**Driverless platform carrier for site roads**

**Who needs it and why**
- Works and construction sites move loose material between halls and yards all day. Drivers are scarce, and the trips are short and repeated.
- The product is a cabless two-axle platform carrier with a closed, removable load body.

**Load**
- 5 t on the deck, including the load body.
- At least 6 m³ kept dry. Filling opening at least 1.2 × 0.8 m from above; side access at least 1.0 × 0.8 m.

**Size and mass**
- At most 6.8 m long, 2.9 m wide and 3.2 m high over everything, travelling.
- Deck no higher than 1.25 m, to suit the docks.
- At most 5.2 t empty with its load body, for the site crane.

**Driving**
- 30 kW rated drive power, no exhaust.
- 12 km/h on the level; 10% ramps laden without a time limit; parks laden on 10°.
- Turns within a 10.5 m outside radius.
- Stops laden within 8 m down 10° with one brake circuit failed.
- One 8-hour shift per charge; recharges within 10 hours from 230 V, 32 A sockets.

**People and surroundings**
- Rain, dust and rough site roads, −10 to +40 °C.
- Must notice a person lying beside or in front of it. Anyone beside it can stop it. ISO 3691-4 is the basis.
- A dead vehicle can be towed and tied down.
- Electric units can be reached with the load on.

**Business**
- 20 a year, built to order.
- Works cost at most US$95,000.
- The maker builds special vehicles. It has a plate and sheet shop, machine shop, welding, paint and assembly, and regular suppliers of castings, forgings, gears, heat treatment, mouldings, rubber, electronics and vehicle components.

The designer's answer:

## What 5 t on a 10° slope asks for

I calculate with 9.2 t laden: 5 t on the deck and 4.2 t of carrier, a little above its estimated 4.0 t. The wheels are 620 mm in diameter, so the lever is 0.31 m.

- Level road at 2% rolling resistance: 9,200 × 9.81 × 0.02 × 0.31 = 560 N m at the axle.
- 10% ramp: about 3,350 N m.
- Starting on 10°: about 5,400 N m. Holding there: 4,900 N m.
- The load's middle lies 425 mm behind mid-wheelbase, so each rear tyre stands on about 2,600 kg.

## Choosing the layout

| Question | Chosen | Alternative | Why it loses |
|---|---|---|---|
| Drive | One motor on a differential axle | Two wheel motors | Each needs about 1,675 N m continuous inside a 10-inch rim, and a second inverter strains the cost aim |
| Steering | Front axle | Both axles | A second cylinder and steered drive joints buy a radius that the brief doesn't need |
| Springing | Leaf springs, ±50 mm | Rigid axles | Four rigid wheels don't all stay loaded on rough ground |
| Tyres | Solid | Pneumatic | A puncture strands a vehicle with nobody aboard |
| Deck | 5 mm plate on members at most 925 mm apart | 10 mm plate | Adds about 540 kg; 4.7 t becomes 5.24 t |

With a 3,700 mm wheelbase and the inner wheel at 32°, the turning centre lies 3,700/tan 32° + 895 = 6,816 mm from the vehicle's middle. The outer front corner then sweeps about 9.3 m.

## Keeping the deck low over sprung axles

Two 250 × 120 × 8 beams run above the axles, with their undersides at 755 mm. The 100 mm cross members and the plate bring the deck to 1,110 mm. With 5 t spread over the wheelbase, each beam carries 49 kN × 3.7 m / 8 / 2 = 11.3 kN m. Its section modulus is about 340 cm³, so the stress is 33 MPa.

The battery hangs between the axles. Side bays hold the drives and controllers; end bays hold brake, cooling and junction units. Doors open outward from each bay, so the load stays on during service.

The load body stands on skids held by four M16 bolts. It holds 1.616 × 3.946 × 1.145 m = 7.3 m³.

## One motor, one axle

The motor gives 130 N m rated and 220 N m peak. Through 30:1 at 95% that is just over 3,700 and 6,200 N m, against 3,350 and 5,400 needed. At 125 wheel rpm the carrier does 14.6 km/h. On the 10% ramp, 30 kW allows about 9.5 km/h.

A rear tyre's 26 kN acts 540 mm outside its spring and bends the 100 × 150 × 12 axle tube by 14 kN m, or about 78 MPa. Each half-shaft peaks at 3,100 N m. Its 36 mm necks see 16T/πd³ = 338 MPa in shear, hence quenched and tempered 42CrMo4, induction hardened. Each hub runs on two tapered roller bearings, 32014 and 32012.

## Steering a standing wheel

I allow 1,000 N m at each standing wheel. On a 200 mm arm that asks 2,000/0.2 = 10 kN straight ahead. At full left lock the lever shortens, and I estimate 14.3 kN. The electric cylinder is rated at 16 kN and peaks at 22 kN. A track rod carries the motion across to the other knuckle. The knuckles turn on fixed 35 mm kingpins, in greased bronze bushes.

## Stopping without power or driver

Hydraulic drums give 1,400 N m at each front wheel and 3,700 N m at each rear. An accumulator for each axle applies them when its valve loses current. A spring-applied brake on the reducer input adds 200 × 30 = 6,000 N m.

By torque, the worse failure is the rear circuit. Front drums give 1.0 m/s², the spring brake 2.1 and rolling 0.2; the slope takes 1.7. That leaves 1.6 m/s². From 4.1 m/s, with 0.3 s of delay, the carrier stops in about 7 m. With the front circuit dead, the rear tyres alone must hold about 25 kN to stop within 8 m. That is half their load on the level, and braking downhill lightens them.

Corner lidars see the ground from about 1.3 m out. Two hemispherical lidars under the side bays look out beneath the skirts. Four stop buttons and two contact edges act on the same safety controller.

## Energy and cables

Eight modules of 38.4 V and 196 Ah make 307 V and 60 kWh. Charging ends at 90%, so the motor can still brake down a long descent. The 6.6 kW on-board charger refills 54 kWh in 8.2 hours, before losses.

Leads and hoses that run lengthwise are tied to eight flat bars welded under the beams; those to the axles hang in slack loops. Rubber sheets close the side bays' cable slots.

## What twenty a year allows

A US$20,000 press tool would add US$1,000 to each vehicle in its first year. So the body is cut and folded sheet, with flat faces and straight bends. Springs, brakes, wheels, the reducer, drives and sensors are bought.

| Pieces | Material | Process and what it asks |
|---|---|---|
| Beams, cross members, edge rails | S355 hollow section | Sawn square, welded in a jig |
| Deck, skirts, floors, end panels | S235, 5 and 3 mm | Laser-cut, some folded, welded |
| Vehicle and load-body doors | S235, 2 mm | Laser-cut, folded with relieved corners |
| Sensor arches | S235, 3 and 4 mm, feet 12 mm | Laser-cut; strips rolled at the corners |
| Axle flanges, knuckles | S355 | Cut from plate, faced and bored after welding |
| Spindles, half-shafts | 42CrMo4 | Turned; seats ground, splines hardened |
| Hubs | C45 | Turned, cup seats ground in one chucking |
| Kingpins, bushes | 16MnCr5, phosphor bronze | Turned; pins hardened and ground |
| Battery case | S235 | Laser-cut, folded, welded |
| Controller case | Aluminium 6061-T6 | Milled from bar |
| Load-body walls | S235, 2 mm | Laser-cut, welded to posts |
| Filling hatch | Aluminium 5052-H32 and 6061-T6 | Cut, folded, welded |
| Trims, panes, gaskets | PP, acrylic, EPDM | Laser-cut |

The hatch is aluminium because its weight sets the lifting effort. At 18 kg it asks 70 N m; two gas springs give about 60 N m shut, and their friction holds the rest.

## Building and reaching it

1. Weld and paint the chassis.
2. Build both axles on the bench and lift them into the spring hangers.
3. Fill and close the battery, then raise it under the beams on eight M12 bolts.
4. Fit the electric units, then hang the doors.
5. Bolt on arches and console, then the load body.
6. Bleed the brakes, set the toe, and test insulation and the stop circuit.

Units leave through the doors. The battery comes down from below.

## Check against the brief

| Target | Verdict |
|---|---|
| 5 t | Not shown yet: rear tyres, rated 3,400 kg, see about 3,100 in a level bend but 3,350 in one up 10°, with the load evenly spread, and about 3,500 there if its middle lies 200 mm further back. The controller must slow bends on slopes, by an amount to be worked out |
| 6 m³ and openings | Sizes met: 7.3 m³; 1,390 × 910 above, 1,125 × 875 at the side under the door's stay. Dryness to be tested, as the side door has no seal all round; it must get one first. Only 2 mm are free for it behind the door's frame, so the door must stand further out, and its lock must be checked for the added pressure |
| Length, width, height | Met: 6,070 over the contact edges, 2,620 over the lashing points, 2,838 mm over the antennas |
| Deck height | Met: 1,110 mm |
| 5.2 t empty | 4.7 t estimated, 4.8 with the larger battery and stronger cross members asked for below; to be weighed |
| 30 kW, no exhaust | Met: one electric motor rated 30 kW |
| 12 km/h, 10% ramp, 10° parking | Speed and torque met on firm ground: 14.6 km/h; 3,700 N m against 3,350, enough up to 3% rolling resistance; 6,000 against 4,900. Ramps on loose ground to be tested; cooling of motor and reducer on an endless ramp at +40 °C to be worked out |
| 10.5 m radius | Met: 9.3 m |
| 8 m stop | About 7 m calculated with the rear circuit dead; to be tested. Not shown with the front one dead: grip must be measured on wet ground, and the downhill speed limited to suit |
| 8-hour shift | Missed narrowly: 54 kWh at a mean of 7 kW last 7.7 hours. The battery must grow by 15%, for which its case can be longer: 62 kWh then last 8.9 hours. The mean is a guess, to be measured before the size is fixed, with a reserve for cold and ageing |
| 10-hour recharge | 8.2 hours before losses, 9.4 with the larger battery. In frost the heaters can take 0.8 of the 6.6 kW, which makes 10.7 hours: missed. The case must be insulated and the charger enlarged toward the socket's 7.4 kW, then tested |
| Weather, roads, temperature | To be tested |
| Person detection, ISO 3691-4 | To be tested |
| Stopping by bystanders | Met: a stop button near each corner, at most 2.7 m from anyone along the sides |
| Towing and tying down | To be tested: four lashing points of 1.5 t, which also screw in behind the end doors. The site crane will be hooked to them too, and two may then carry all 4.8 t: lifting points rated for 2.4 t each, plus the slings' slant, must replace them. Hung 0.73 m outside the beams, 2.4 t would bend a cross member to about 300 MPa, so those behind the points must be strengthened |
| Service with load on | Met: bay units leave through the doors, the 920 mm trays by 940 mm doorways; the battery, and then the inertial unit above it, from below |
| US$95,000 | Not costed, which must be done before release; one drive axle, bought brakes, wheels and reducer, and untooled sheet serve it |

I accept these trade-offs:

- The body rolls about 8° per g, and the controller limits bends to 0.15 g to keep the rear tyres within their rating on the level.
- A dead vehicle stays braked until someone throws the parking brake's release lever and opens the accumulators' hand valves. Freed on a slope it would roll away, so the lever must stay locked until a rigid tow bar is coupled, and the bar until the lever is back; this interlock has to be worked out. The model below has none of the changes I ask for yet, and all of them must be in it before release.
- Each damper's lower eye needs a shim chosen at assembly.
- The half-shaft takes several set-ups.
- Large laser-cut sheets keep square edges. These can cut, so all that people can reach must be rounded before painting, which takes shop time.

design.py (build123d, millimetres) builds the pieces and their assembly, and ends with product, the parts list, where each made piece names the folder of its shop programs. Part 1 of 7:

FILE: design.py
"""Driverless two-axle platform carrier, 5 t: x across, y forward, z up."""
import math
from collections import defaultdict
from functools import cache

from build123d import *


# ---------------------------------------------------------------- body
LENGTH, WIDTH = 5900, 2400
HALF_L, HALF_W = LENGTH / 2, WIDTH / 2
DECK_Z, SKIRT_Z, FLOOR_Z = 1110, 290, 320
CORNER = 165  # upright chamfer at each corner
SLOPE_H, SLOPE_D = 125, 85  # sloping top edge of each end
DECK_T, SKIN, COVER_T = 5, 3, 2
CLINCH = {4: 5.4, 5: 6.4, 6: 8.7}  # holes for the clinch nuts behind sheet
SEAM = 3  # gap round doors and between panels
CORNER_SEAM = 2  # the skins meet the corner panel's inner edge, which leaves a V for the weld
SIDE_END, END_HALF = HALF_L - CORNER - CORNER_SEAM, HALF_W - CORNER - CORNER_SEAM
DECK_END = HALF_L - SLOPE_D - 2.5  # against the underside of the sloping skin
CORNER_W = round(CORNER * math.sqrt(2))

# hollow sections: width, height, wall
BEAM, CROSS, RAIL, POST = (120, 250, 8), (100, 100, 5), (50, 100, 4), (50, 50, 3)
UNDER_DECK = DECK_Z - DECK_T
RAIL_Z = UNDER_DECK - RAIL[1]
BEAM_Z = RAIL_Z - BEAM[1]
SILL_Z = SKIRT_Z + POST[1]
POST_X = HALF_W - SKIN - POST[0] / 2
INSIDE_X = POST_X - POST[0] / 2
BEAM_X, BEAM_END = 500, HALF_L - SKIN - POST[0] - CROSS[0] - DECK_T
BEAM_OUT = BEAM_X + BEAM[0] / 2
WHEELBASE = 3700
AXLE_Y = WHEELBASE / 2
BAY_Y, BULKHEAD_Y = 1120, 2520  # ends of the side bays, back of the end bays
JAMB_YS = (-530, 502, BAY_Y)  # posts that frame the side doors
POST_YS = (-BULKHEAD_Y, -BAY_Y, *JAMB_YS, BULKHEAD_Y)
POST_VENT_D = 7
SILL_HALF, END_SILL_L, HEADER_HALF, HEADER_Z = 1375, 450, 745, 915
BUMPER_POST_L, TOW_Z = HEADER_Z + POST[1] - FLOOR_Z - SKIN, 700  # posts that tie each end wall to the beams
RUNG, RUNG_YS = (40, 10), (780, 1100, 1460, 2150)  # bars that the cables are tied to
BAY_SLOT, BAY_SLOT_Z = (900, 90), 695  # cable way out of each side bay
BULKHEAD_SLOT, BULKHEAD_SLOT_Z = (820, 70), 775
SLOT_SEAL_T, SLOT_SEAL_LAP = 3, 12  # a rubber sheet shuts each side bay's slot round its cables
DRAIN_D, DRAIN_IN = 12, 30  # in the corners of the bays' floors
EYE_Z, EYE_BOSS_D = 1055, 48  # lashing points over the axles
STOP_BAR, STOP_BAR_L = (40, 50), 350  # load stops round the rear corners of the box

# ---------------------------------------------------------------- sides
TRIM_T, TRIM_R = 10, 70
TRIM_OUT = [(475, SKIRT_Z), (465, 560), (335, 800)]  # half outline, from the axle's middle
TRIM_IN = [(405, SKIRT_Z), (392, 510), (285, 650)]
TRIM_SCREWS = [(-437, 350), (-415, 570), (-290, 740), (0, 740), (290, 740), (415, 570), (437, 350)]
VENT, VENT_YS, VENT_Z = (45, 560), (2470, 2572), 617  # two tall slots in each front skirt
SKIRT_BAND = (BULKHEAD_Y - BAY_Y - SEAM, 100, SKIN)  # a strip of its own over each wheel
BUTTON_PLATE, BUTTON_PITCH, BUTTON_WAY = 125, 100, 60
STOP_Y, STOP_Z, GREEN_Z = 2700, 938, 638
DOOR_DEPTH, KEEPER_T, KEEPER_LAP, KEEPER_REACH = 21, 5, 20, 30
DOOR_PLAY, DOOR_PAD, DOOR_PAD_IN = 1.5, (20, 50), 32  # a shut door floats on its seal or pad, which holds it against its latch
DOOR_SEAL, SIDE_SEAL_IN, END_SEAL_IN = (14, 19), 5, 21  # a hollow D inside each door, squeezed by 3 on the rebate behind it
SIDE_REBATE, END_REBATE, REBATE_LAP, REBATE_SEAT = 21, 37, 10, 0.8
SIDE_DOOR_X = INSIDE_X + DOOR_DEPTH
SIDE_DOOR_H, SIDE_DOOR_Z = RAIL_Z - SILL_Z - 2 * SEAM, (RAIL_Z + SILL_Z) / 2
WIDE_DOOR_W, NARROW_DOOR_W = (b - a - POST[0] - 2 * SEAM for a, b in zip(JAMB_YS, JAMB_YS[1:]))
WIDE_DOOR_Y, NARROW_DOOR_Y = ((a + b) / 2 for a, b in zip(JAMB_YS, JAMB_YS[1:]))
LATCH_IN, TONGUE_L, TONGUE_T, LATCH_SCREWS = 83, 70, 4, [(0, 22), (0, -80)]
TONGUE_W, TONGUE_WING, TONGUE_RAMP, TONGUE_WASHER = 22, (36, 28), 20, (5.3, 15, 1.2)  # the wing draws the door in by 9
LATCH_GRIP = DOOR_DEPTH + KEEPER_T + 0.2
WIDE_LATCH, NARROW_LATCH = (335, 225), (NARROW_DOOR_W / 2 - LATCH_IN, 160)
KEEPER_WS = [KEEPER_LAP + KEEPER_REACH + more for more in (WIDE_DOOR_W / 2 - WIDE_LATCH[0] - LATCH_IN, 0)]
WINDOW_AT, WINDOW_FRAME, WINDOW_PANE, WINDOW_CLEAR, PANE_T = (-62, 18), (610, 420), (540, 390), (450, 320), 4
KEY_AT, NAME_PLATE, NAME_PLATE_AT = (280, 28), (160, 70), (190, -285)
INLET_AT, INLET_D, INLET_PITCH = (830, 700), 76, 80  # charging inlet in the right cover
LUG_OFF, HINGE_LUG_T, LUG_HINGE_IN, LUG_GAPS = 9, 12, 100, (0.1, 1.5)  # lug hinges of the side doors
# telescopic stay of each door: its pin on the door from the hinge, its length shut and open
DOOR_STAY_AT, DOOR_STAY_LS, DOOR_STAY_W = 110, (210, 336), 16
STAY_LUG, STAY_POST = (34, 12), (20, 110, 150)  # reach and thickness; thickness, width at the root and height

# ---------------------------------------------------------------- ends
END_DOOR, END_DOOR_Z = (728, 522), 630
END_HINGE_X, END_HINGE_PITCH, HINGE_AXIS = 731, 400, 7
HINGE_LEAF, HINGE_SCREWS = (26, 60, 4), [(17, -18), (17, 18)]
END_LATCH_Z = 40
LATCH_SIDE_SCREWS = [(-28, -88), (72, -88)]  # on each right-hand door, from its latch
NARROW_COVER, NARROW_COVER_AT, NARROW_WAY, NARROW_PITCH = (195, 480), (896, 598), (130, 410), (162, 147)
SLIM_LAMP, SLIM_LAMP_AT, SLIM_PITCH = (265, 62, 12), (887, 942), 180
POCKET, POCKET_Z, POCKET_FRAME = (156, 200, 70), 862, (205, 245, 6)
LIDAR_SCREWS = [(-42, -78), (42, -78)]
LIDAR_AXIS = POCKET[2] + POCKET_FRAME[2] + 2  # the head stands clear of the frame, and sweeps a half circle from 35 degrees down to 35 up
LEDGE_T, LEDGE_H, LEDGE_OUT, LEDGE_HALF = 4, 35, 45, 1080
EDGE_HALF, EDGE_Z, EDGE_SCREWS = 1065, 305, [(x, 0) for x in range(-1000, 1001, 500)]
EDGE_CABLE_X, EDGE_CABLE_Y, FLOOR_WAY_D = 250, 2872, 14
WORK_LAMP_AT = (675, 2835)

# ---------------------------------------------------------------- arches
ARCH_Y, ARCH_DEPTH, ARCH_TOP, ARCH_FOOT_X, ARCH_MEMBER, ARCH_LEAN = 2735, 230, 2470, 1023, 155, 8.6
ARCH_R, ARCH_STRIP_T = (180, 110), 4
FOOT, FOOT_X, FOOT_PITCH, FOOT_WAY = (300, ARCH_DEPTH, 12), 938, (248, 160), (110, 204)
ARCH_H = ARCH_TOP - DECK_Z - FOOT[2]
ARCH_PAD, ARCH_WAY_D = (FOOT[0], 60, 20), 36
LEG_COVER, LEG_COVER_AT, LEG_WAY, LEG_PITCH = (170, 760), 580, (100, 680), (140, 180)
CROSS_YS = (-ARCH_Y, -AXLE_Y, -AXLE_Y / 2, 0, AXLE_Y / 2, AXLE_Y, ARCH_Y)
# fittings on an arch, from its middle toward the right of someone who faces that end
GNSS_BACK, GNSS_GLAND_X, GNSS_POST_H, GNSS_PCD, GNSS_PLUG = 65, 235, 62, 60, (45, 8)
ROD_XS, ROD_GLAND_XS, ROD_PITCH = (570, 635), (455, 505), 56
WHIP_X, WHIP_GLAND_X = -520, -440
GLAND_BOSS = (30, 12)  # set flush in the top for each M12 x 1.5 thread
BEACON_AT, DOME_AT, PTZ_AT, CEILING_PCD = (0, 50), (-350, 50), (465, 0), 100
CEILING_SPOTS = {-1: (BEACON_AT, DOME_AT), 1: (PTZ_AT,)}
RADIO_AT, RADIO_PITCH = 1010, 170

# ---------------------------------------------------------------- console
CONSOLE, CONSOLE_TOP_W, CONSOLE_Y = (710, 200, 212), 635, -2850
CONSOLE_BASE, CONSOLE_PITCH, CONSOLE_WAY, CONSOLE_WAY_D = (790, 200), (756, 160), 82, 26
CONSOLE_RECESS, CONSOLE_RIM = 45, 24
CONSOLE_SCREWS = [(147 * k, y) for k in range(-2, 3) for y in (13, 198)]
HORN_AT, READER_AT, DISPLAY_AT = (-195, 105), (-62, 100), (200, 88)
RESET_AT, RESET_D = (0, -36), 28  # on the reader; it stands out through the pane
HORN_HOLE_D, HORN_RINGS = 9, ((36, 6), (72, 12), (108, 18))
HORN_SCREWS, READER_SCREWS, DISPLAY_SCREWS = [(-78, 0), (78, 0)], [(0, -66), (0, 66)], [(-74, 0), (74, 0)]

# ---------------------------------------------------------------- suspension
TYRE_D, TYRE_W, WHEEL_X = 620, 220, 1040
AXLE_Z = TYRE_D / 2
# a laden rear wheel, 26 kN at 540 outside its spring, bends the tube by 14 kN m: 77 MPa, and 40 at the gusseted flange weld
AXLE_TUBE, SEAT = (100, 150, 12), (71, 90, 15)
# 620 N/mm a spring: the laden body rolls about 8 degrees a g
SPRING_L, LEAF_W, LEAF_T, LEAVES, SPRING_FLAT, SPRING_EYE_D = 1100, 70, 14, 6, 90, 66
SPRING_Z = AXLE_TUBE[1] / 2 + SEAT[2]  # heights from the axle's centre
SPRING_EYE_Z, SHACKLE_L, PIN_D = 230, 110, 24
HANGER_T, HANGER_WEB_H, SLEEVE_L, HANGER_GAP = 10, 110, 72, 72.4  # the bolt draws the hangers onto the sleeve of the eye
CLAMP, U_BOLT_X, U_BOLT_Y = (140, 160, 20), 48, 58.5
CLAMP_Z = SPRING_Z + LEAVES * LEAF_T
CHEEK_H = CLAMP_Z - AXLE_TUBE[1] / 2 - 10  # short of the clamp, which bears on the leaves alone
TRAVEL = 50
SWING = round(math.degrees(math.asin(TRAVEL / (SPRING_L / 2))), 1)
BUMPER_H, BUMP_PLATE = 80, (110, 110, 12)
BUMP_Z = CLAMP_Z + CLAMP[2] + TRAVEL + 1
DAMPER_X, DAMPER_ZS, DAMPER_EYE_W, DAMPER_PLAY = 640, (125, 595), 40, 0.5
DAMPER_LUG_R, DAMPER_LUG_PLAY, DAMPER_SWING = 26, 0.2, 12  # the lower eye swings in between two lugs, welded on a gauge, whose bolt works in double shear
DAMPER_SHIM = (20.2, 28, 1.5)  # between the eye and the outer lug, chosen at assembly; the bolt draws the last 0.2 shut
DAMPER_PAD = (120, 120, 10)
DAMPER_PIN_X, DAMPER_PIN_D = BEAM_OUT + DAMPER_PAD[2], 25

# ---------------------------------------------------------------- wheel end, along the axle from the tyre's middle
SPINDLE_BACK, SPINDLE_FLANGE_D, SPINDLE_PILOT_D, SPINDLE_BORE, SPINDLE_PCD = -85, 180, 80, 44, 150
SPINDLE_FACE, SPINDLE_END = SPINDLE_BACK + 15, 70
INNER_BEARING, INNER_AT = (70, 110, 25), -33  # 32014
OUTER_BEARING, OUTER_AT = (60, 95, 23), 32  # 32012
CONE_FIT, CUP_FIT = -0.02, -0.04  # the cones slide on g6 seats, the cups are pressed into P7 seats
SEAL, LOCKNUT, TAB_WASHER = (85, 110, 10), (55, 75, 11), (55, 81, 1.5)  # KM11 and MB11, DIN 981 and DIN 5406
TAB_W, TAB_FLOOR, BORE_CAP_T = 8, 24.5, 7  # keyway for the washer's inner tab
THREAD_AT, THREAD_RELIEF = OUTER_AT + OUTER_BEARING[2] - 1.5, 3  # the relief lies under the outer cone, so the washer sits on the full 55
HUB_D, HUB_ENDS, HUB_FLANGE_D, HUB_FLANGE = 130, (-45, 75), 208, (20, 40)
HUB_SHOULDERS = (100, 86)  # abutments that clear the cages of the 32014 and the 32012
STUD_PCD, CAP_D, CAP_PCD, CAP_T = 170, HUB_D - 2, 112, 12  # wheel fixing 6 x M18 x 1.5 on 170, pilot 130
DRUM_D, DRUM_BORE, DRUM_FLOOR, DISC_T, RIM_D, RIM_LIP_D = 236, 212, 12, 10, 254, 290
# the rear drums reach in through the rims, and their 320 x 100 braking faces run in free air beside the tyres
REAR_DRUM_D, REAR_DRUM_BORE, REAR_DRUM_FLARE, REAR_BRAKE_AT = 344, 320, (-100, -124), -235
SHOE_W, REAR_SHOE_W, BRAKE_PLATE_T, BRAKE_INLETS = 65, 100, 5, {1: 107, -1: 148}
BRAKE_FLANGE, BRAKE_PCD, BRAKE_PLATE_BORE = (250, 15), 220, 192
RIM_W, RIM_LIP_T = 165, 10  # rim 6.50F-10
SPLINE_MODULE, SPLINE_TEETH, SPLINE_ANGLE, SPLINE_SHIFT = 1.25, 30, 20, 0.8  # vehicle spline JIS D 2001, 40 x 30 x 1.25, flank fit
SPLINE_D, SPLINE_TIP, SPLINE_BORE, SPLINE_LS, DRIVE_FLANGE_L = 40, 39.75, 37.5, (55, 29), 25
SOCKET_FLOOR, HALF_SHAFT_FLOAT = 110, 3  # the shaft's inner end stays clear of the side gear
HALF_SHAFT_IN, HALF_SHAFT_D, HOB_RELIEF = SOCKET_FLOOR + HALF_SHAFT_FLOAT, 42, (36, 22)
RELIEF_R, SPLINE_RUN_OUT = 4, 3  # each relief is a cove with round ends, into which the teeth run out
CAP_TOP_D, RETAINER_PCD = 76, 56
CAP_SCREWS, CAP_DOWELS = 10, 5  # M10 of class 10.9, at 42 kN each, grip 3,500 N m; a wheel's peak is 3,100
DOWEL_PRESS, DOWEL_SLIP = 7.98, 8.05  # hardened 8 mm dowels clock the drive flange, and back the screws up
HALF_SHAFT_L = WHEEL_X + HUB_ENDS[1] + DRIVE_FLANGE_L - HALF_SHAFT_IN
SPLINE_SPANS = ((0, SPLINE_LS[0] + SPLINE_RUN_OUT), (HALF_SHAFT_L - SPLINE_LS[1] - SPLINE_RUN_OUT, HALF_SHAFT_L))

# ---------------------------------------------------------------- steering
KINGPIN_X, KINGPIN_D, BUSH_D, THRUST = 895, 35, 42, (35.2, 66.7, 19.4)  # sealed kingpin bearing T138
KINGPIN_PLAY, KINGPIN_SHIM, KINGPIN_FLOAT, KINGPIN_RING = 0.04, (35, 45, 2), 0.1, (46, 2.5)
BUSH_PRESS, BUSH_CLOSES, NIPPLE_ANGLE, LINK_BOLT_HOLE = 0.07, 0.06, 135, 20.1
SET_SCREW_L, DOG, DOG_HOLE = 25, (8.5, 6), (8.6, 5)  # the screw's dog point holds the kingpin in height, and clocks it
MAGNET, SENSOR_GAP = (6, 3), 1.5
EYE_L, EYE_R, EYE_H, EYE_ROOT = 135, 35, 96, 20
LUG_T, LUG_R, LUG_ROOT, LUG_CAP_PCD = 40, 45, 100, 68
KNUCKLE_T, KNUCKLE_W, KNUCKLE_R = 20, 180, 124
KNUCKLE_FACE = WHEEL_X + SPINDLE_BACK - KINGPIN_X
UPPER_LUG_Z, LOWER_LUG_Z = EYE_H / 2 + KINGPIN_SHIM[2] + KINGPIN_FLOAT, -EYE_H / 2 - THRUST[2] - LUG_T
ARM_L, ARM_R, DRAG_ANGLE = 200, 25, 0
ACKERMANN = round(math.degrees(math.atan(KINGPIN_X / WHEELBASE)), 1)
BALL_W, ROD_END_L, LINK_START, LINK_FLATS = 36, 78, 48, 36
LINK_PITCH = 1.5  # a sixth of a turn of the track rod changes the toe by 0.15 degrees
LOCK_STOP = 34.5  # the inner knuckle meets its stop; the controller steers to 32 degrees
CYLINDER_STROKE = (-135, 115)  # 19 or more are left at either lock stop
ANCHOR, ANCHOR_T, ANCHOR_ROOT, CLEVIS_D, CLEVIS_W = (40, -115), 25, 220, 25, 70  # the steering cylinder's pin behind the beam
CLEVIS_PLAY = 2  # the anchor keeps its rolled faces, up to 1.7 over size, and its paint
CYLINDER, CYLINDER_ROD_D, CYLINDER_GEAR, CYLINDER_NUT = (90, 640), 50, (45, 115), (320, 400)  # lengths from that pin
SERVO, SERVO_Z, SERVO_SOCKETS = (110, 110, 270), 115, {"motor": 300, "encoder": 340}

# ---------------------------------------------------------------- traction
REDUCER_HALF, REDUCER_NECK, AXLE_FLANGE_D, AXLE_FLANGE_T, AXLE_FLANGE_PCD = 160, 190, 260, 22, 220
GUSSET, GUSSET_TOE = (180, 46, 12), 5
STAGES = ((120, 20), (100, 20))  # pitch radii of wheel and pinion: 6 x 5 = 30
LAY_Y = sum(STAGES[0]) + 0.5
MOTOR_Y = LAY_Y + sum(STAGES[1]) + 0.5
GEARCASE_HALF, MOTOR_D, MOTOR_L, MOTOR_PCD, PARK_PCD = 112, 200, 290, 230, 210
PARK_D, PARK_L, PARK_SHAFT_L = 188, 120, 66
PARK_DISC, PARK_DISC_ZS, PARK_HUB_D = (160, 15), (15, 41), 60

# ---------------------------------------------------------------- battery and electrics
BATTERY, BATTERY_Z, BATTERY_RIM = (850, 1600, 262), FLOOR_Z, (30, 15)
MODULE, MODULE_PITCH, MODULE_SCREW_X, MODULE_RAIL = (700, 180, 220), 184, 368, (70, 15)
MODULE_YS = [30 + (k - 3.5) * MODULE_PITCH for k in range(8)]
MODULE_TURNS, MODULE_KEY = [(-1) ** k for k in range(8)], 20  # every other module is turned round; its feet, off centre, fit no other way
MODULE_PLUG, BUSBAR, BOOT_T = (60, 40, 16), (30, MODULE_PITCH + 30, SKIN), 2
BMS_Y, TERMINAL_X, POWER_PLUG, SIGNAL_PLUG, PLUG_PITCH = -737, 250, (320, -70), (-320, -23), 104
GASKET_T, GASKET_GAP = 2, 1.6  # squeezed by a fifth, down to a solid stop
BATTERY_HANGER_Y, BATTERY_HANGER, BATTERY_PAD, BATTERY_PITCH = 600, (120, 8), (80, 120, 20), 70
TRAY, TRAY_X, TRAY_PITCH, MOUNT_H = (480, 920, 6), 860, (440, 880), 25
TRAY_Z = FLOOR_Z + SKIN + MOUNT_H
TRAY_EARTH, FLOOR_EARTH_Y, LUG_L = (150, 420), 620, 36
EARTH_BOSS, EARTH_STUD_L, TOOTHED_WASHER = (25, 60), 15, (6.4, 11, 0.7)  # the studs stand higher than the doors' sills
# units on the trays: size, place on the tray (x outward)
POWER_UNITS = {"Inverter": ((380, 220, 110), (0, -310)), "Distribution box": ((380, 220, 140), (0, -70)),
               "Converter": ((380, 200, 120), (0, 160)), "Steering drive": ((260, 130, 80), (-60, 350))}
CONTROL_UNITS = {"Computer": ((240, 220, 90), (-80, -300)), "Safety controller": ((240, 110, 70), (-80, 215)),
                 "Navigation unit": ((240, 120, 60), (-80, 355))}
BOARD, BOARD_AT, BOARD_PITCH, BOARD_T, BOARD_R = (110, 240), (-110, -10), (96, 226), 1.6, 3
BOARD_PLUGS = ["computer", "rear", "parking brake", "battery", "drives", "front", "supply", "safety"]
BOARD_PLUG_X, BOARD_PLUG_YS, BOARD_PLUG_HS = 42, [26 * k - 91 for k in range(8)], (10, 17.5)  # Micro-Fit header, bare and with its plug
CASE_SOCKET_X = -BOARD_PLUG_X  # the pigtails cross the case, and are plugged in with the lid stood on its edge
CASE, CASE_WALL, CASE_FLOOR, CASE_LEDGE, CASE_R, CASE_LID_T = (158, 294, 40), 20, 6, (24, 15), 9, 25
CASE_STEP, CASE_SCREW_IN = 6, 7
SOCKET_SEAL_T = 1.2  # a 1.5 mm rubber washer, squeezed
CASE_ROOM = (CASE[0] - 2 * CASE_WALL, CASE[1] - 2 * CASE_WALL)
CASE_REBATE = (CASE_ROOM[0] + 2 * CASE_STEP, CASE_ROOM[1] + 2 * CASE_STEP)
CASE_WELL = (BOARD[0] - 6, CASE_ROOM[1] - 2 * CASE_LEDGE[0])  # the board lies on a ledge all round
PANEL, PANEL_STAND_X, PANEL_STAND_T, PANEL_Y, PANEL_Z, VESA = (380, 290, 40), 190, 6, 48, 337, 100
JUNCTION, JUNCTION_Y, SOCKET_ROW, SOCKET_PITCH, SOCKET_H = (360, 130, 90), 2790, 30, 25, 20
DOORWAY_X = 244  # units pass between the rebate and a bumper post
BAY_UNITS = {"Brake unit": ((300, 200, 150), (560, 2690)), "Buffer battery": ((300, 180, 190), (-560, 2690)),
             "Coolant pump": ((120, 90, 90), (-420, 2640)), "Brake release": ((90, 160, 70), (310, 2740))}
BAY_OF = {"Brake unit": 1, "Buffer battery": 1, "Coolant pump": -1, "Brake release": -1}
ACCUMULATOR, ACCUMULATOR_AT, ACCUMULATOR_SHELL = (200, 120, 60), (900, 2660), (120, 150)  # one in each end bay, for that axle's brakes
RESERVOIR, RESERVOIR_X = (140, 100), 35  # on the brake unit; it takes back the fluid of both accumulators
BELLY_LIDAR, BELLY_LIDAR_X, BELLY_PLUG = (84, 111), 880, (60, 25)  # under each side bay; its dome looks out beneath the skirts
RADIATOR, RADIATOR_AT, FAN_D = (340, 340, 110), (-780, 540), 290
IMU_Y, IMU_Z, IMU_PITCH = 560, 880, 90
# sockets on top of each unit
SOCKETS = {
    "Inverter": {"U": (-150, -90), "V": (-150, -60), "W": (-150, -30), "resolver": (-150, 0), "water out": (-150, 35), "water in": (-70, 85), "earth": (-110, 55),
                 "plus": (40, 70), "minus": (80, 70), "can": (130, 70), "sto": (-150, 90)},
    "Distribution box": {"battery plus": (-150, -20), "battery minus": (-150, 20), "control": (-150, 73), "coils": (-100, 90),
                         "plus": (40, -70), "minus": (80, -70), "can": (130, -70), "converter": (40, 70), "converter can": (75, 70), "steering": (130, 70), "steering can": (165, 70)},
    "Converter": {"24 V": (-150, -79), "water in": (-150, -40), "computer": (-150, 0), "buffer": (-150, 40), "rear": (-150, 78), "interlock": (-110, 60),
                  "water out": (-70, -60), "in": (40, -60), "can": (75, -60), "steering": (0, 70), "charge": (150, 40), "pilot": (160, -20)},
    "Steering drive": {"motor": (-90, 0), "encoder": (-90, 35), "sto": (-90, -35), "24 V": (50, -30), "in": (90, -30), "can": (110, 30)},
    "Computer": {"rear": (90, -80), "front": (90, -40), "board": (-12, 80), "navigation": (-70, 80), "panel": (-100, 40), "supply": (-41, 80)},
    "Safety controller": {"rear": (100, 0), "front": (100, 30), "coils": (100, -30), "board": (-12, -30), "key": (-70, 30),
                          "inverter": (70, -15), "interlock": (40, 12), "steering": (70, 42), "brakes": (-100, 42), "parking brake": (-40, 16), "rear valve": (-40, -12),
                          "release": (-100, -28), "front valve": (10, 42), "left lidar": (-12, 21), "right lidar": (14, -7)},
    "Navigation unit": {"rear": (100, -30), "inertial": (100, 5), "front": (100, 40), "computer": (-70, 0)},
    "Brake unit": {**{f"sensor {k}": (-95, -60 + 40 * k) for k in range(4)}, "supply": (-60, 0), "can": (-60, 70), "stop": (-60, -80),
                   "rear service": (-125, -40), "rear charge": (-125, 0), "front service": (130, -70), "front charge": (130, -30)},
    "Brake accumulator": {"service": (-85, -40), "charge": (-85, 0), "valve": (-85, 40), "left": (-50, -20), "right": (-50, 20)},
    "Buffer battery": {"24 V": (110, -50), "brakes": (110, 0), "front": (110, 50), "key": (70, -25)},
    "Coolant pump": {"in": (-35, 0), "out": (0, 0), "supply": (35, 0)},
    "Brake release": {"cable": (0, -55), "switch": (-28, -55)}}

# ---------------------------------------------------------------- payload box
BOX, BOX_Y, BOX_T = (1620, 3950, 1150), -425, 2
SKID, SKID_X = (70, 70, 4), 745
BOX_Z = DECK_Z + SKID[1]
BOX_TOP = BOX_Z + BOX[2]
BOX_DOOR, BOX_DOOR_AT, BOX_DOOR_WAY = (1245, 990, 24), (905, 1755), (1125, 950)
BOX_LATCH = (52 - BOX_DOOR_WAY[0] / 2, 45)
# loose fill presses the door with 1.2 kN, and twice that on the move: a frame inside it carries this to the hinges and to two rods,
#   which the latch shoots behind keepers at the floor and the roof. The lower rod's 900 N bend it to 80 MPa
DOOR_BAR, DOOR_RAIL_L, DOOR_RAIL_Y, DOOR_STILE_XS = (40, 20, 2), 1230, 470, (-400, 0, 400)
LOCK_ROD, LOCK_ROD_FROM, LOCK_ROD_SCREWS, LOCK_LAP, LOCK_RAMP = 12, 95, (105, 125), 20, (10, 4)
LOCK_GUIDE, LOCK_GUIDE_Y, LOCK_KEEPER = (36, 10), 454, (140, 96, KEEPER_T)
LOCK_CASE, LOCK_PINION_R, RACK_ENDS = (70, 90, 32), 16.5, (-19, 135)  # a quarter turn draws each rod 26
BOX_SEAM_Y = -495  # each side is two sheets, which meet on a post
BOX_SIDE_LS = [BOX[1] / 2 - k * BOX_SEAM_Y - CORNER_SEAM / 2 for k in (-1, 1)]
BOX_POST_X, BOX_POST_END = ((v - POST[0]) / 2 - BOX_T for v in BOX[:2])
BOX_POST_YS = (-BOX_POST_END, BOX_SEAM_Y, 690, BOX_POST_END)  # the third stands behind the door's hinges
BOX_BEARER_YS, BOX_BOW_YS = [(k - 3.5) * 544 for k in range(8)], [(k - 1.5) * 560 for k in range(5)]
BOX_JAMB = (30, BOX[2] - 10, 5)
SKID_L, BOX_FOOT, BOX_BOLT_OUT = BOX[1] - 60, (70, 78, 8), 54
BOX_BOLT_YS = [BOX_Y + e * (SKID_L / 2 + BOX_BOLT_OUT) for e in (-1, 1)]
LID, LID_Y, LID_CURB = (1460, 1000, 18), -1900, (25, 25, 2)  # the filling hatch laps over its curb
LID_WAY, LID_WAY_Y = (1390, 910), -1912
LID_ARM, LID_ARM_L, LID_HANDLE_AT, LID_HANDLE_H = (80, 160, 3), 1090, (560, -2375), 100
LID_CHEEK_T, LID_HUB_R, LID_SHAFT_D, LID_PIVOT, LID_OPEN = 20, 38, 35, (16, 7), 100
# two gas springs lie on the roof and push levers on the hatch's shaft: 60 N m shut, 57 at 45 degrees and 42 at 70, against 70, 57 and 34
#   of weight; their friction, 12 N m, holds the difference. Fully open, the levers' heels stand on the roof over a bow
GAS_SPRING, GAS_SPRING_L, GAS_STROKE, GAS_LUG_H = (10, 22), 750, 300, 30
LEVER_X, LEVER_L, LEVER_ANGLE, LEVER_END_R, HEEL_Y = 550, 105, -67, 20, 55
LID_BRACKET_L, LID_PIN_D, LID_PIN_AT = 70, 10, (-2360, 65)
CORNER_TRIM_W = 80
COWL_X, COWL_W = -730, 645
COWL_PATH = [(-100, 105), (-100, 355), (200, 355), (200, 175), (290, 175), (290, 0)]
COWL_THROAT, COWL_WAY, COWL_WAY_Y = 30, (600, 220), 160
STUB_AT, STUB = (675, 2135), (60, 3, 120)
STAY_AT, STAY_H, STAY_REACH, STAY_T, STAY_R = (-775, -1335), 155, 440, 6, 25
ROOF_POST_AT, ROOF_POST_FOOT = (-770, 1495), (76, 76, 6)
ROOF_TAB, ROOF_TAB_X, PLUG_WELD_D, PLUG_WELD_AT = (50, 40, SKIN), 760, 10, (772, 2295)  # at the rear right corner

BOTH = (-1, 1)
BASE = (Align.CENTER, Align.CENTER, Align.MIN)
TOP = (Align.CENTER, Align.CENTER, Align.MAX)
CUT = Mode.SUBTRACT


# ================================================================ patterns and stock shapes
def grid(a, b, at=(0, 0)):
    return [(at[0] + i * a / 2, at[1] + j * b / 2) for i in BOTH for j in BOTH]


def pair(a, b=0):
    return [(i * a / 2, i * b / 2) for i in BOTH]


def polar(radius, angle):
    return radius * math.cos(math.radians(angle)), radius * math.sin(math.radians(angle))


def ring(pcd, count, start=0):
    return [polar(pcd / 2, start + 360 * k / count) for k in range(count)]


def moved(spots, at):
    return [(x + at[0], y + at[1]) for x, y in spots]


def both_halves(half):
    """An outline from its right half, given from the bottom up."""
    return [*half, *[(-x, y) for x, y in reversed(half)]]


def outline(points, mode=Mode.ADD):
    area = sum(a[0] * b[1] - a[1] * b[0] for a, b in zip(points, [*points[1:], points[0]]))
    return Polygon(*(points if area > 0 else points[::-1]), align=None, mode=mode)


def corners(sketch, points):
    return [sketch.vertices().sort_by_distance((*p, 0))[0] for p in points]


def holes(d, spots):
    with Locations(*spots):
        Circle(d / 2, mode=CUT)


def windows(size, spots, radius=6):
    with Locations(*spots):
        RectangleRounded(*size[:2], radius, mode=CUT)


def drill(d, depth, places):
    """Flat-ended holes down from each place."""
    with Locations(*places):
        Cylinder(d / 2, depth, align=TOP, mode=CUT)


def bosses(d, height, places):
    with Locations(*places):
        Cylinder(d / 2, height, align=BASE)


def on(origin, z, x):
    return Plane(origin, x_dir=x, z_dir=z).location


def wall(origin, outward):
    """The frame of an upright face: z out of it, y up, x to the right of someone who faces it."""
    return on(origin, outward, Vector(0, 0, 1).cross(Vector(outward)))


def plate(size, *drilled, radius=0):
    """A rectangular plate (a, b, thickness) with holes (diameter, spots)."""
    with BuildPart() as part:
        with BuildSketch():
            RectangleRounded(*size[:2], radius) if radius else Rectangle(*size[:2])
            for d, spots in drilled:
                holes(d, spots)
        extrude(amount=size[2])
    return part.part


def disc(d, thickness, *drilled):
    with BuildPart() as part:
        with BuildSketch():
            Circle(d / 2)
            for hole_d, spots in drilled:
                holes(hole_d, spots)
        extrude(amount=thickness)
    return part.part


def hollow_section(section, length):
    w, h, t = section
    with BuildPart() as part:
        with BuildSketch():
            RectangleRounded(w, h, 2 * t)
            RectangleRounded(w - 2 * t, h - 2 * t, t, mode=CUT)
        extrude(amount=length)
    return part.part


def turned(profile):
    """A solid of revolution about z from (diameter, z) points."""
    with BuildPart() as part:
        with BuildSketch(Plane.XZ):
            outline([(d / 2, z) for d, z in profile])
        revolve(axis=Axis.Z)
    return part.part


def bent_section(path, t, radius):
    """The section of a folded sheet: path follows one face, the metal lies to its left."""
    points = [Vector(*p) for p in path]
    ways = [(b - a).normalized() for a, b in zip(points, points[1:])]
    lefts = [Vector(-w.Y, w.X) for w in ways]
    far = [p + (a + b) * (t / (1 + a.dot(b))) for p, a, b in zip(points, [lefts[0], *lefts], [*lefts, lefts[-1]])]
    with BuildSketch() as section:
        outline([(p.X, p.Y) for p in (*points, *reversed(far))])
        for k in range(1, len(path) - 1):
            inner, outer = (far[k], points[k]) if ways[k - 1].cross(ways[k]).Z > 0 else (points[k], far[k])
            fillet(corners(section, [(inner.X, inner.Y)]), radius)
            fillet(corners(section, [(outer.X, outer.Y)]), radius + t)
    return section.sketch


def folded(path, t, width, plane=Plane.XZ, radius=None):
    with BuildPart() as part:
        with BuildSketch(plane):
            add(bent_section(path, t, radius or t))
        extrude(amount=width / 2, both=True)
    return part.part


def pan(a, b, depth, t):
    """A tray with four flanges and relieved corners; its face lies on z = 0, the flanges point down."""
    with BuildPart() as part:
        for plane, along, across in ((Plane.XZ, a, b), (Plane.YZ, b, a)):
            add(folded([(along / 2, -depth), (along / 2, 0), (-along / 2, 0), (-along / 2, -depth)], t, across - 6 * t, plane))
    return part.part


def wrapped(discs):
    """The outline of a band drawn tight round discs (x, y, radius), given anticlockwise."""
    spans = []
    for (x0, y0, r0), (x1, y1, r1) in zip(discs, [*discs[1:], discs[0]]):
        spans.append(math.degrees(math.atan2(y1 - y0, x1 - x0) - math.acos((r0 - r1) / math.hypot(x1 - x0, y1 - y0))))
    touch = lambda k, angle: Vector(*discs[k][:2]) + Vector(*polar(discs[k][2], angle))
    with BuildSketch() as sketch:
        with BuildLine():
            for k, (before, after) in enumerate(zip([spans[-1], *spans], spans)):
                if discs[k][2]:
                    ThreePointArc(touch(k, before), touch(k, before + (after - before) % 360 / 2), touch(k, after))
                Line(touch(k, after), touch((k + 1) % len(discs), after))
        make_face()
    return sketch.sketch


def profiled(shape, thickness, *drilled):
    with BuildPart() as part:
        with BuildSketch():
            add(shape)
            for d, spots in drilled:
                holes(d, spots)
        extrude(amount=thickness)
    return part.part


# ================================================================ welded chassis
def make_main_beam():
    return hollow_section(BEAM, 2 * BEAM_END)


def make_beam_cap():
    return plate((BEAM[0] - BEAM[2], BEAM[1] - BEAM[2], DECK_T), (8, [(0, 100)]), radius=12)


def make_cross_member():
    return hollow_section(CROSS, WIDTH - 2 * RAIL[0])


def make_edge_rail():
    with BuildPart() as rail:
        add(hollow_section(RAIL, 2 * SIDE_END))
        drill(EYE_BOSS_D + 0.4, RAIL[0], [on((RAIL[0] / 2, 0, SIDE_END + e * AXLE_Y), (1, 0, 0), (0, 1, 0)) for e in BOTH])
        drill(POST_VENT_D, RAIL[2], [wall((0, -RAIL[1] / 2, SIDE_END + y), (0, -1, 0)) for y in POST_YS])  # vents for the posts
    return rail.part


def make_lashing_boss():
    d, length = EYE_BOSS_D, RAIL[0]
    return turned([(24, 0), (d - 2, 0), (d, 1), (d, length - 1), (d - 2, length), (24, length)])


def make_post():
    return hollow_section(POST, RAIL_Z - SILL_Z)


def make_bumper_post():
    with BuildPart() as post:
        add(hollow_section(CROSS, BUMPER_POST_L))
        drill(EYE_BOSS_D + 0.4, CROSS[1], [wall((0, CROSS[1] / 2, TOW_Z - FLOOR_Z - SKIN), (0, 1, 0))])
    return post.part


def make_tow_boss():
    """Behind the end doors; one of the lashing points is screwed into it for towing."""
    with BuildPart() as boss:
        Cylinder(EYE_BOSS_D / 2, CROSS[1], align=BASE)
        drill(24, 48, [(0, 0, CROSS[1])])
    return boss.part


def make_side_sill():
    return hollow_section(POST, 2 * SILL_HALF)


def make_corner_sill():
    return hollow_section(POST, END_SILL_L)


def make_end_sill():
    return hollow_section(POST, 2 * END_HALF)


def make_door_header():
    return hollow_section(POST, 2 * HEADER_HALF)


def make_mullion():
    return plate((60, HEADER_Z - SILL_Z, KEEPER_T))


def make_narrow_keeper():
    return plate((KEEPER_WS[1], 80, KEEPER_T), radius=5)


def make_wide_keeper():
    return plate((KEEPER_WS[0], 80, KEEPER_T), radius=5)


def side_rebate(width, y):
    """It seats on the round corners of the posts and the sill of the doorway at y, and laps the back of the edge rail."""
    a, b = width + 2 * SEAM, SIDE_DOOR_H + 2 * SEAM
    with BuildPart() as rebate:
        with BuildSketch():
            with Locations((0, (REBATE_LAP - REBATE_SEAT) / 2)):
                Rectangle(a + 2 * REBATE_SEAT, b + REBATE_LAP + REBATE_SEAT)
            windows((a - 2 * SIDE_REBATE, b - 2 * SIDE_REBATE), [(0, 0)], 20)
            with Locations(*[(cross - y, b / 2 + REBATE_LAP) for cross in CROSS_YS if abs(cross - y) < a / 2]):
                Rectangle(CROSS[0] + 1, 2 * REBATE_LAP, mode=CUT)
        extrude(amount=SKIN)
    return rebate.part


def make_wide_rebate():
    return side_rebate(WIDE_DOOR_W, WIDE_DOOR_Y)


def make_narrow_rebate():
    return side_rebate(NARROW_DOOR_W, NARROW_DOOR_Y)


def make_end_rebate():
    """Behind the end panel it makes a gutter round both doors, which leads water out over the lower edge."""
    a, b = 2 * END_DOOR[0] + 3 * SEAM, END_DOOR[1] + 2 * SEAM
    with BuildPart() as rebate:
        add(pan(a + 2 * SKIN, b + 2 * SKIN, DOOR_DEPTH - SKIN, SKIN))
        with BuildSketch():
            with Locations(*pair(END_DOOR[0] + SEAM)):
                RectangleRounded(*[v + 2 * (SEAM - END_REBATE) for v in END_DOOR], 20)
        extrude(amount=-SKIN, mode=CUT)
    return rebate.part


def make_cable_rung():
    return plate((*RUNG, 2 * BEAM_X))


def make_arch_pad():
    return plate(ARCH_PAD, (16, pair(FOOT_PITCH[0])), (ARCH_WAY_D, [(0, 0)]), radius=5)


def make_imu_pad():
    return plate((IMU_PITCH + 30, 80, 10), (6, pair(IMU_PITCH)), radius=5)


def make_load_stop():
    return plate((*STOP_BAR, STOP_BAR_L))


def make_deck_plate():
    return plate((WIDTH, AXLE_Y, DECK_T), (17.5, moved(pair(2 * SKID_X), (0, BOX_BOLT_YS[1] - AXLE_Y / 2))))


def deck_end(console):
    """Drawn from the axle outward."""
    console_at = (0, -CONSOLE_Y - CONSOLE[1] / 2 - AXLE_Y)
    with BuildPart() as deck:
        with BuildSketch():
            outline(both_halves([(HALF_W, 0), (HALF_W, HALF_L - CORNER - AXLE_Y), (HALF_W - CORNER + HALF_L - DECK_END, DECK_END - AXLE_Y)]))
            for s in BOTH:
                holes(17.5, grid(*FOOT_PITCH, (s * FOOT_X, ARCH_Y - AXLE_Y)))
                holes(ARCH_WAY_D, [(s * FOOT_X, ARCH_Y + FOOT_PITCH[1] / 2 - AXLE_Y)])
                holes(13.5, [(s * WORK_LAMP_AT[0], WORK_LAMP_AT[1] - AXLE_Y)])
            if console:
                holes(17.5, moved(pair(2 * SKID_X), (0, -BOX_BOLT_YS[0] - AXLE_Y)))
                holes(5, grid(*CONSOLE_PITCH, console_at))
                holes(CONSOLE_WAY_D, [(0, console_at[1] - CONSOLE_WAY)])
        extrude(amount=DECK_T)
    return deck.part


def make_front_deck():
    return deck_end(console=False)


def make_rear_deck():
    return deck_end(console=True)


def make_bay_floor():
    """Floor and inner wall of a side bay, drawn from their corner."""
    width = INSIDE_X - BEAM_OUT
    with BuildPart() as floor:
        add(folded([(0, BEAM_Z + 45 - FLOOR_Z), (0, 0), (width, 0)], SKIN, 2 * BAY_Y))
        with BuildSketch(Plane.YZ):
            with Locations((0, BAY_SLOT_Z - FLOOR_Z)):
                RectangleRounded(*BAY_SLOT, 20)
        extrude(amount=SKIN, mode=CUT)
        for d, spots in ((9, grid(*TRAY_PITCH, (TRAY_X - BEAM_OUT, 0))), (CLINCH[5], moved(ring(CEILING_PCD, 3), (BELLY_LIDAR_X - BEAM_OUT, 0))),
                         (DRAIN_D, grid(width - 2 * DRAIN_IN, 2 * (BAY_Y - DRAIN_IN), (width / 2, 0)))):
            drill(d, SKIN, [(*p, SKIN) for p in spots])
    return floor.part


def make_partition():
    return plate((INSIDE_X - BEAM_OUT, UNDER_DECK - FLOOR_Z, SKIN))


RADIATOR_SPOT, RADIATOR_SCREWS = (-RADIATOR_AT[0], RADIATOR_AT[1]), grid(RADIATOR[0] + 20, RADIATOR[1] - 40)


def bulkhead(fan):
    with BuildPart() as sheet:
        with BuildSketch():
            outline(both_halves([(INSIDE_X, FLOOR_Z), (INSIDE_X, UNDER_DECK)]))
            for s in BOTH:
                with Locations((s * BEAM_X, BEAM_Z)):
                    Rectangle(BEAM[0] + 0.3, UNDER_DECK, align=(Align.CENTER, Align.MIN), mode=CUT)
            windows(BULKHEAD_SLOT, [(0, BULKHEAD_SLOT_Z)], 20)
            if fan:
                holes(FAN_D, [RADIATOR_SPOT])
                holes(CLINCH[6], moved(RADIATOR_SCREWS, RADIATOR_SPOT))
        extrude(amount=SKIN)
    return sheet.part


def make_front_bulkhead():
    return bulkhead(fan=False)


def make_rear_bulkhead():
    return bulkhead(fan=True)


def unit_feet(size, at=(0, 0)):
    """The screw holes in the feet of a boxed unit."""
    return grid(size[0] + 24, size[1] - 40, at)


def floor_screws(e):
    units = [(JUNCTION, (0, JUNCTION_Y)), (ACCUMULATOR, ACCUMULATOR_AT), *[BAY_UNITS[name] for name, end in BAY_OF.items() if end == e]]
    return [p for size, (x, y) in units for p in unit_feet(size, (x, y - BULKHEAD_Y - SKIN))]


def end_floor(e):
    """Drawn from the bulkhead outward; the rear one lets in the radiator's air."""
    back, front = BULKHEAD_Y + SKIN, HALF_L - SKIN - POST[0]
    diagonal = HALF_W + HALF_L - CORNER - SKIN * math.sqrt(2)
    with BuildPart() as floor:
        with BuildSketch():
            outline(both_halves([(INSIDE_X, 0), (INSIDE_X, diagonal - INSIDE_X - back), (diagonal - front, front - back)]))
            holes(CLINCH[6], floor_screws(e))
            holes(FLOOR_WAY_D, [(EDGE_CABLE_X, EDGE_CABLE_Y - back)])
            holes(DRAIN_D, both_halves([(INSIDE_X - DRAIN_IN, DRAIN_IN), (diagonal - front - DRAIN_IN, front - back - DRAIN_IN)]))
            if e < 0:
                windows((20, 220), [(RADIATOR_AT[0] + 45 * k, 240) for k in range(-3, 4)], 9)
        extrude(amount=SKIN)
    return floor.part


def make_front_floor():
    return end_floor(1)


def make_rear_floor():
    return end_floor(-1)


# ================================================================ skin
def wheel_outline(half):
    with BuildSketch() as opening:
        outline(both_halves(half))
        fillet(corners(opening, both_halves(half)[1:-1]), TRIM_R)
    return opening.sketch


def button_screws(at=(0, 0)):
    return grid(BUTTON_PITCH, BUTTON_PITCH, at)


def button_seat(at):
    holes(BUTTON_WAY, [at])
    holes(CLINCH[5], button_screws(at))


def skirt(start, vents):
    """Drawn from the axle toward the end of the vehicle."""
    opening = wheel_outline(TRIM_IN)
    with BuildPart() as sheet:
        with BuildSketch():
            outline([(start - AXLE_Y, SKIRT_Z), (SIDE_END - AXLE_Y, SKIRT_Z), (SIDE_END - AXLE_Y, RAIL_Z), (start - AXLE_Y, RAIL_Z)])
            add(opening, mode=CUT)
            with Locations((BULKHEAD_Y - AXLE_Y - SKIRT_BAND[0] / 2, RAIL_Z)):
                Rectangle(SKIRT_BAND[0] + 2 * SEAM, 2 * (SKIRT_BAND[1] + SEAM), mode=CUT)
            holes(CLINCH[6], TRIM_SCREWS)
            button_seat((STOP_Y - AXLE_Y, STOP_Z))
            if vents:
                windows(VENT, [(y - AXLE_Y, VENT_Z) for y in VENT_YS])
        extrude(amount=SKIN)
    return sheet.part

def make_front_skirt():
    return skirt(BAY_Y - POST[0] / 2, vents=True)


def make_rear_skirt():
    return skirt(BAY_Y + SEAM, vents=False)


def make_skirt_band():
    return plate(SKIRT_BAND)


SIDE_COVER = (BAY_Y + JAMB_YS[0] - SEAM, RAIL_Z - SKIRT_Z, SKIN)
SIDE_COVER_AT = (JAMB_YS[0] - SIDE_COVER[0] / 2, (RAIL_Z + SKIRT_Z) / 2)


def make_side_cover():
    return plate(SIDE_COVER)


def make_inlet_cover():
    at = (-INLET_AT[0] - SIDE_COVER_AT[0], INLET_AT[1] - SIDE_COVER_AT[1])
    return plate(SIDE_COVER, (INLET_D + 1, [at]), (CLINCH[6], grid(INLET_PITCH, INLET_PITCH, at)))


def make_wheel_trim():
    outer, inner = wheel_outline(TRIM_OUT), wheel_outline(TRIM_IN)
    with BuildPart() as trim:
        with BuildSketch():
            add(outer)
            add(inner, mode=CUT)
            holes(7.5, TRIM_SCREWS)
        extrude(amount=TRIM_T)
    return trim.part


def narrow_screws(at=(0, 0)):
    return [(at[0] + i * NARROW_PITCH[0] / 2, at[1] + (k - 1.5) * NARROW_PITCH[1]) for i in BOTH for k in range(4)]


def cover_screws():
    return [p for s in BOTH for p in narrow_screws((s * NARROW_COVER_AT[0], NARROW_COVER_AT[1]))]


def hinge_screws():
    return [(s * (END_HINGE_X + x), END_DOOR_Z + y + k * END_HINGE_PITCH / 2) for s in BOTH for x, y in HINGE_SCREWS for k in BOTH]


def make_end_panel():
    """Upright face on z = 0 and its sloping top, whose wings follow the corner chamfers."""
    knee, slope_l = DECK_Z - SLOPE_H, math.hypot(SLOPE_D, SLOPE_H)
    slope = Plane((0, knee, 0), x_dir=(1, 0, 0), z_dir=(0, SLOPE_D, SLOPE_H))
    with BuildPart() as panel:
        add(folded([(0, SKIRT_Z), (0, knee), (-SLOPE_D, DECK_Z)], SKIN, 2 * END_HALF, Plane((0, 0, 0), x_dir=(0, 0, 1), z_dir=(-1, 0, 0))))
        with BuildSketch(slope):
            outline(both_halves([(END_HALF, 2 * SKIN), (END_HALF + SLOPE_D - SKIN, slope_l)]))
        extrude(amount=-SKIN)
        with BuildSketch():
            with Locations((0, END_DOOR_Z)):
                RectangleRounded(2 * END_DOOR[0] + 3 * SEAM, END_DOOR[1] + 2 * SEAM, 2)
            with Locations(*[(s * NARROW_COVER_AT[0], NARROW_COVER_AT[1]) for s in BOTH]):
                RectangleRounded(*NARROW_WAY, 10)
            lamps = [(s * SLIM_LAMP_AT[0], SLIM_LAMP_AT[1]) for s in BOTH]
            for d, spots in ((CLINCH[6], cover_screws()), (CLINCH[5], hinge_screws()), (5.5, [p for at in lamps for p in moved(pair(SLIM_PITCH), at)]), (14, lamps)):
                with Locations(*spots):
                    Circle(d / 2)
        extrude(amount=-SKIN, mode=CUT)
    return panel.part


def pocket_screws(at=(0, 0)):
    return grid(POCKET_FRAME[0] - 20, POCKET_FRAME[1] - 20, at)


def make_corner_panel():
    """x runs from the side toward the end."""
    knee, half = DECK_Z - SLOPE_H, CORNER_W / 2
    taper = (UNDER_DECK - knee) * SLOPE_D / SLOPE_H * math.sqrt(2)
    with BuildPart() as panel:
        with BuildSketch():
            outline([(-half, SKIRT_Z), (half, SKIRT_Z), (half, knee), (half - taper, UNDER_DECK), (-half, UNDER_DECK)])
            windows((POCKET[0] - 2 * SKIN, POCKET[1] - 2 * SKIN), [(0, POCKET_Z)], 4)
            holes(CLINCH[5], pocket_screws((0, POCKET_Z)))
            button_seat((0, GREEN_Z))
        extrude(amount=SKIN)
    return panel.part


def make_lidar_pocket():
    with BuildPart() as pocket:
        add(pan(*POCKET, SKIN))
        drill(CLINCH[6], SKIN, LIDAR_SCREWS)
        drill(20, SKIN, [(0, -30)])
    return pocket.part


def make_pocket_frame():
    with BuildPart() as frame:
        with BuildSketch():
            RectangleRounded(*POCKET_FRAME[:2], 5)
            windows((POCKET[0] - 2 * SKIN, POCKET[1] - 2 * SKIN), [(0, 0)], 4)
            holes(5.5, pocket_screws())
        extrude(amount=POCKET_FRAME[2])
    return frame.part


def make_bumper_ledge():
    """Top on z = 0, y outward from the end face; a lip along the front and along each wing."""
    reach = LEDGE_OUT - 2 * LEDGE_T
    root, tip = Vector(LEDGE_HALF, reach), Vector(HALF_W + LEDGE_T, LEDGE_T - CORNER)
    lip = [(2 * LEDGE_T, -LEDGE_H), (2 * LEDGE_T, 0), (-2, 0)]
    with BuildPart() as ledge:
        with BuildSketch():
            outline(both_halves([(HALF_W - CORNER, 0), (HALF_W, -CORNER), (tip.X, tip.Y), (root.X, root.Y)]))
        extrude(amount=-LEDGE_T)
        add(folded(lip, LEDGE_T, 2 * (LEDGE_HALF - LEDGE_T), Plane.YZ.shift_origin((0, reach, 0))))
        for s in BOTH:
            a, b = (Vector(s * p.X, p.Y) for p in (root, tip))
            out = (a - b).cross(Vector(0, 0, s)).normalized()
            add(folded(lip, LEDGE_T, (a - b).length - 2 * LEDGE_T, Plane((a + b) / 2, x_dir=out, z_dir=out.cross(Vector(0, 0, 1)))))
        drill(CLINCH[5], LEDGE_T, [wall((x, LEDGE_OUT, EDGE_Z - SKIRT_Z - LEDGE_H), (0, 1, 0)) for x, _ in EDGE_SCREWS])
        drill(9, LEDGE_T, [wall((EDGE_CABLE_X, LEDGE_OUT, EDGE_Z - SKIRT_Z - LEDGE_H), (0, 1, 0))])
    return ledge.part


def make_narrow_cover():
    return plate((*NARROW_COVER, COVER_T), (6.6, narrow_screws()), radius=5)


def make_button_plate():
    return plate((BUTTON_PLATE, BUTTON_PLATE, COVER_T), (22.5, [(0, 0)]), (5.5, button_screws()), radius=5)  # 22 mm panel hole


# ================================================================ doors
def door(size, latch):
    with BuildPart() as leaf:
        add(pan(*size[:2], size[2] - DOOR_PLAY, COVER_T))
        drill(22.5, COVER_T, [latch])
        drill(4.5, COVER_T, moved(LATCH_SCREWS, latch))
    return leaf.part


def end_door(hand):
    """hand 1: hinged at its right edge."""
    inset, latch = END_HINGE_X - SEAM / 2 - END_DOOR[0] / 2, (-hand * (END_DOOR[0] / 2 - LATCH_IN), END_LATCH_Z)
    with BuildPart() as leaf:
        add(door((*END_DOOR, DOOR_DEPTH - SKIN), latch))
        if hand > 0:
            drill(5.5, COVER_T, moved(LATCH_SIDE_SCREWS, latch))
        drill(5.5, COVER_T, [(hand * (inset - x), y + k * END_HINGE_PITCH / 2) for x, y in HINGE_SCREWS for k in BOTH])
    return leaf.part


def make_right_end_door():
    return end_door(1)


def make_left_end_door():
    return end_door(-1)


def make_narrow_door():
    return door((NARROW_DOOR_W, SIDE_DOOR_H, DOOR_DEPTH - SKIN), NARROW_LATCH)


def make_wide_door():
    return door((WIDE_DOOR_W, SIDE_DOOR_H, DOOR_DEPTH - SKIN), WIDE_LATCH)


def pane_screws():
    a, b = WINDOW_PANE[0] - 36, WINDOW_PANE[1] - 30
    return [*[(k * a / 6, j * b / 2) for k in (-3, -1, 1, 3) for j in BOTH], *grid(a, b / 3)]


def make_window_door():
    with BuildPart() as leaf:
        add(make_wide_door())
        with BuildSketch():
            with Locations(WINDOW_AT):
                RectangleRounded(WINDOW_PANE[0] - 10, WINDOW_PANE[1] - 10, 8)
        extrude(amount=-COVER_T, mode=CUT)
        drill(22.5, COVER_T, [KEY_AT])
    return leaf.part
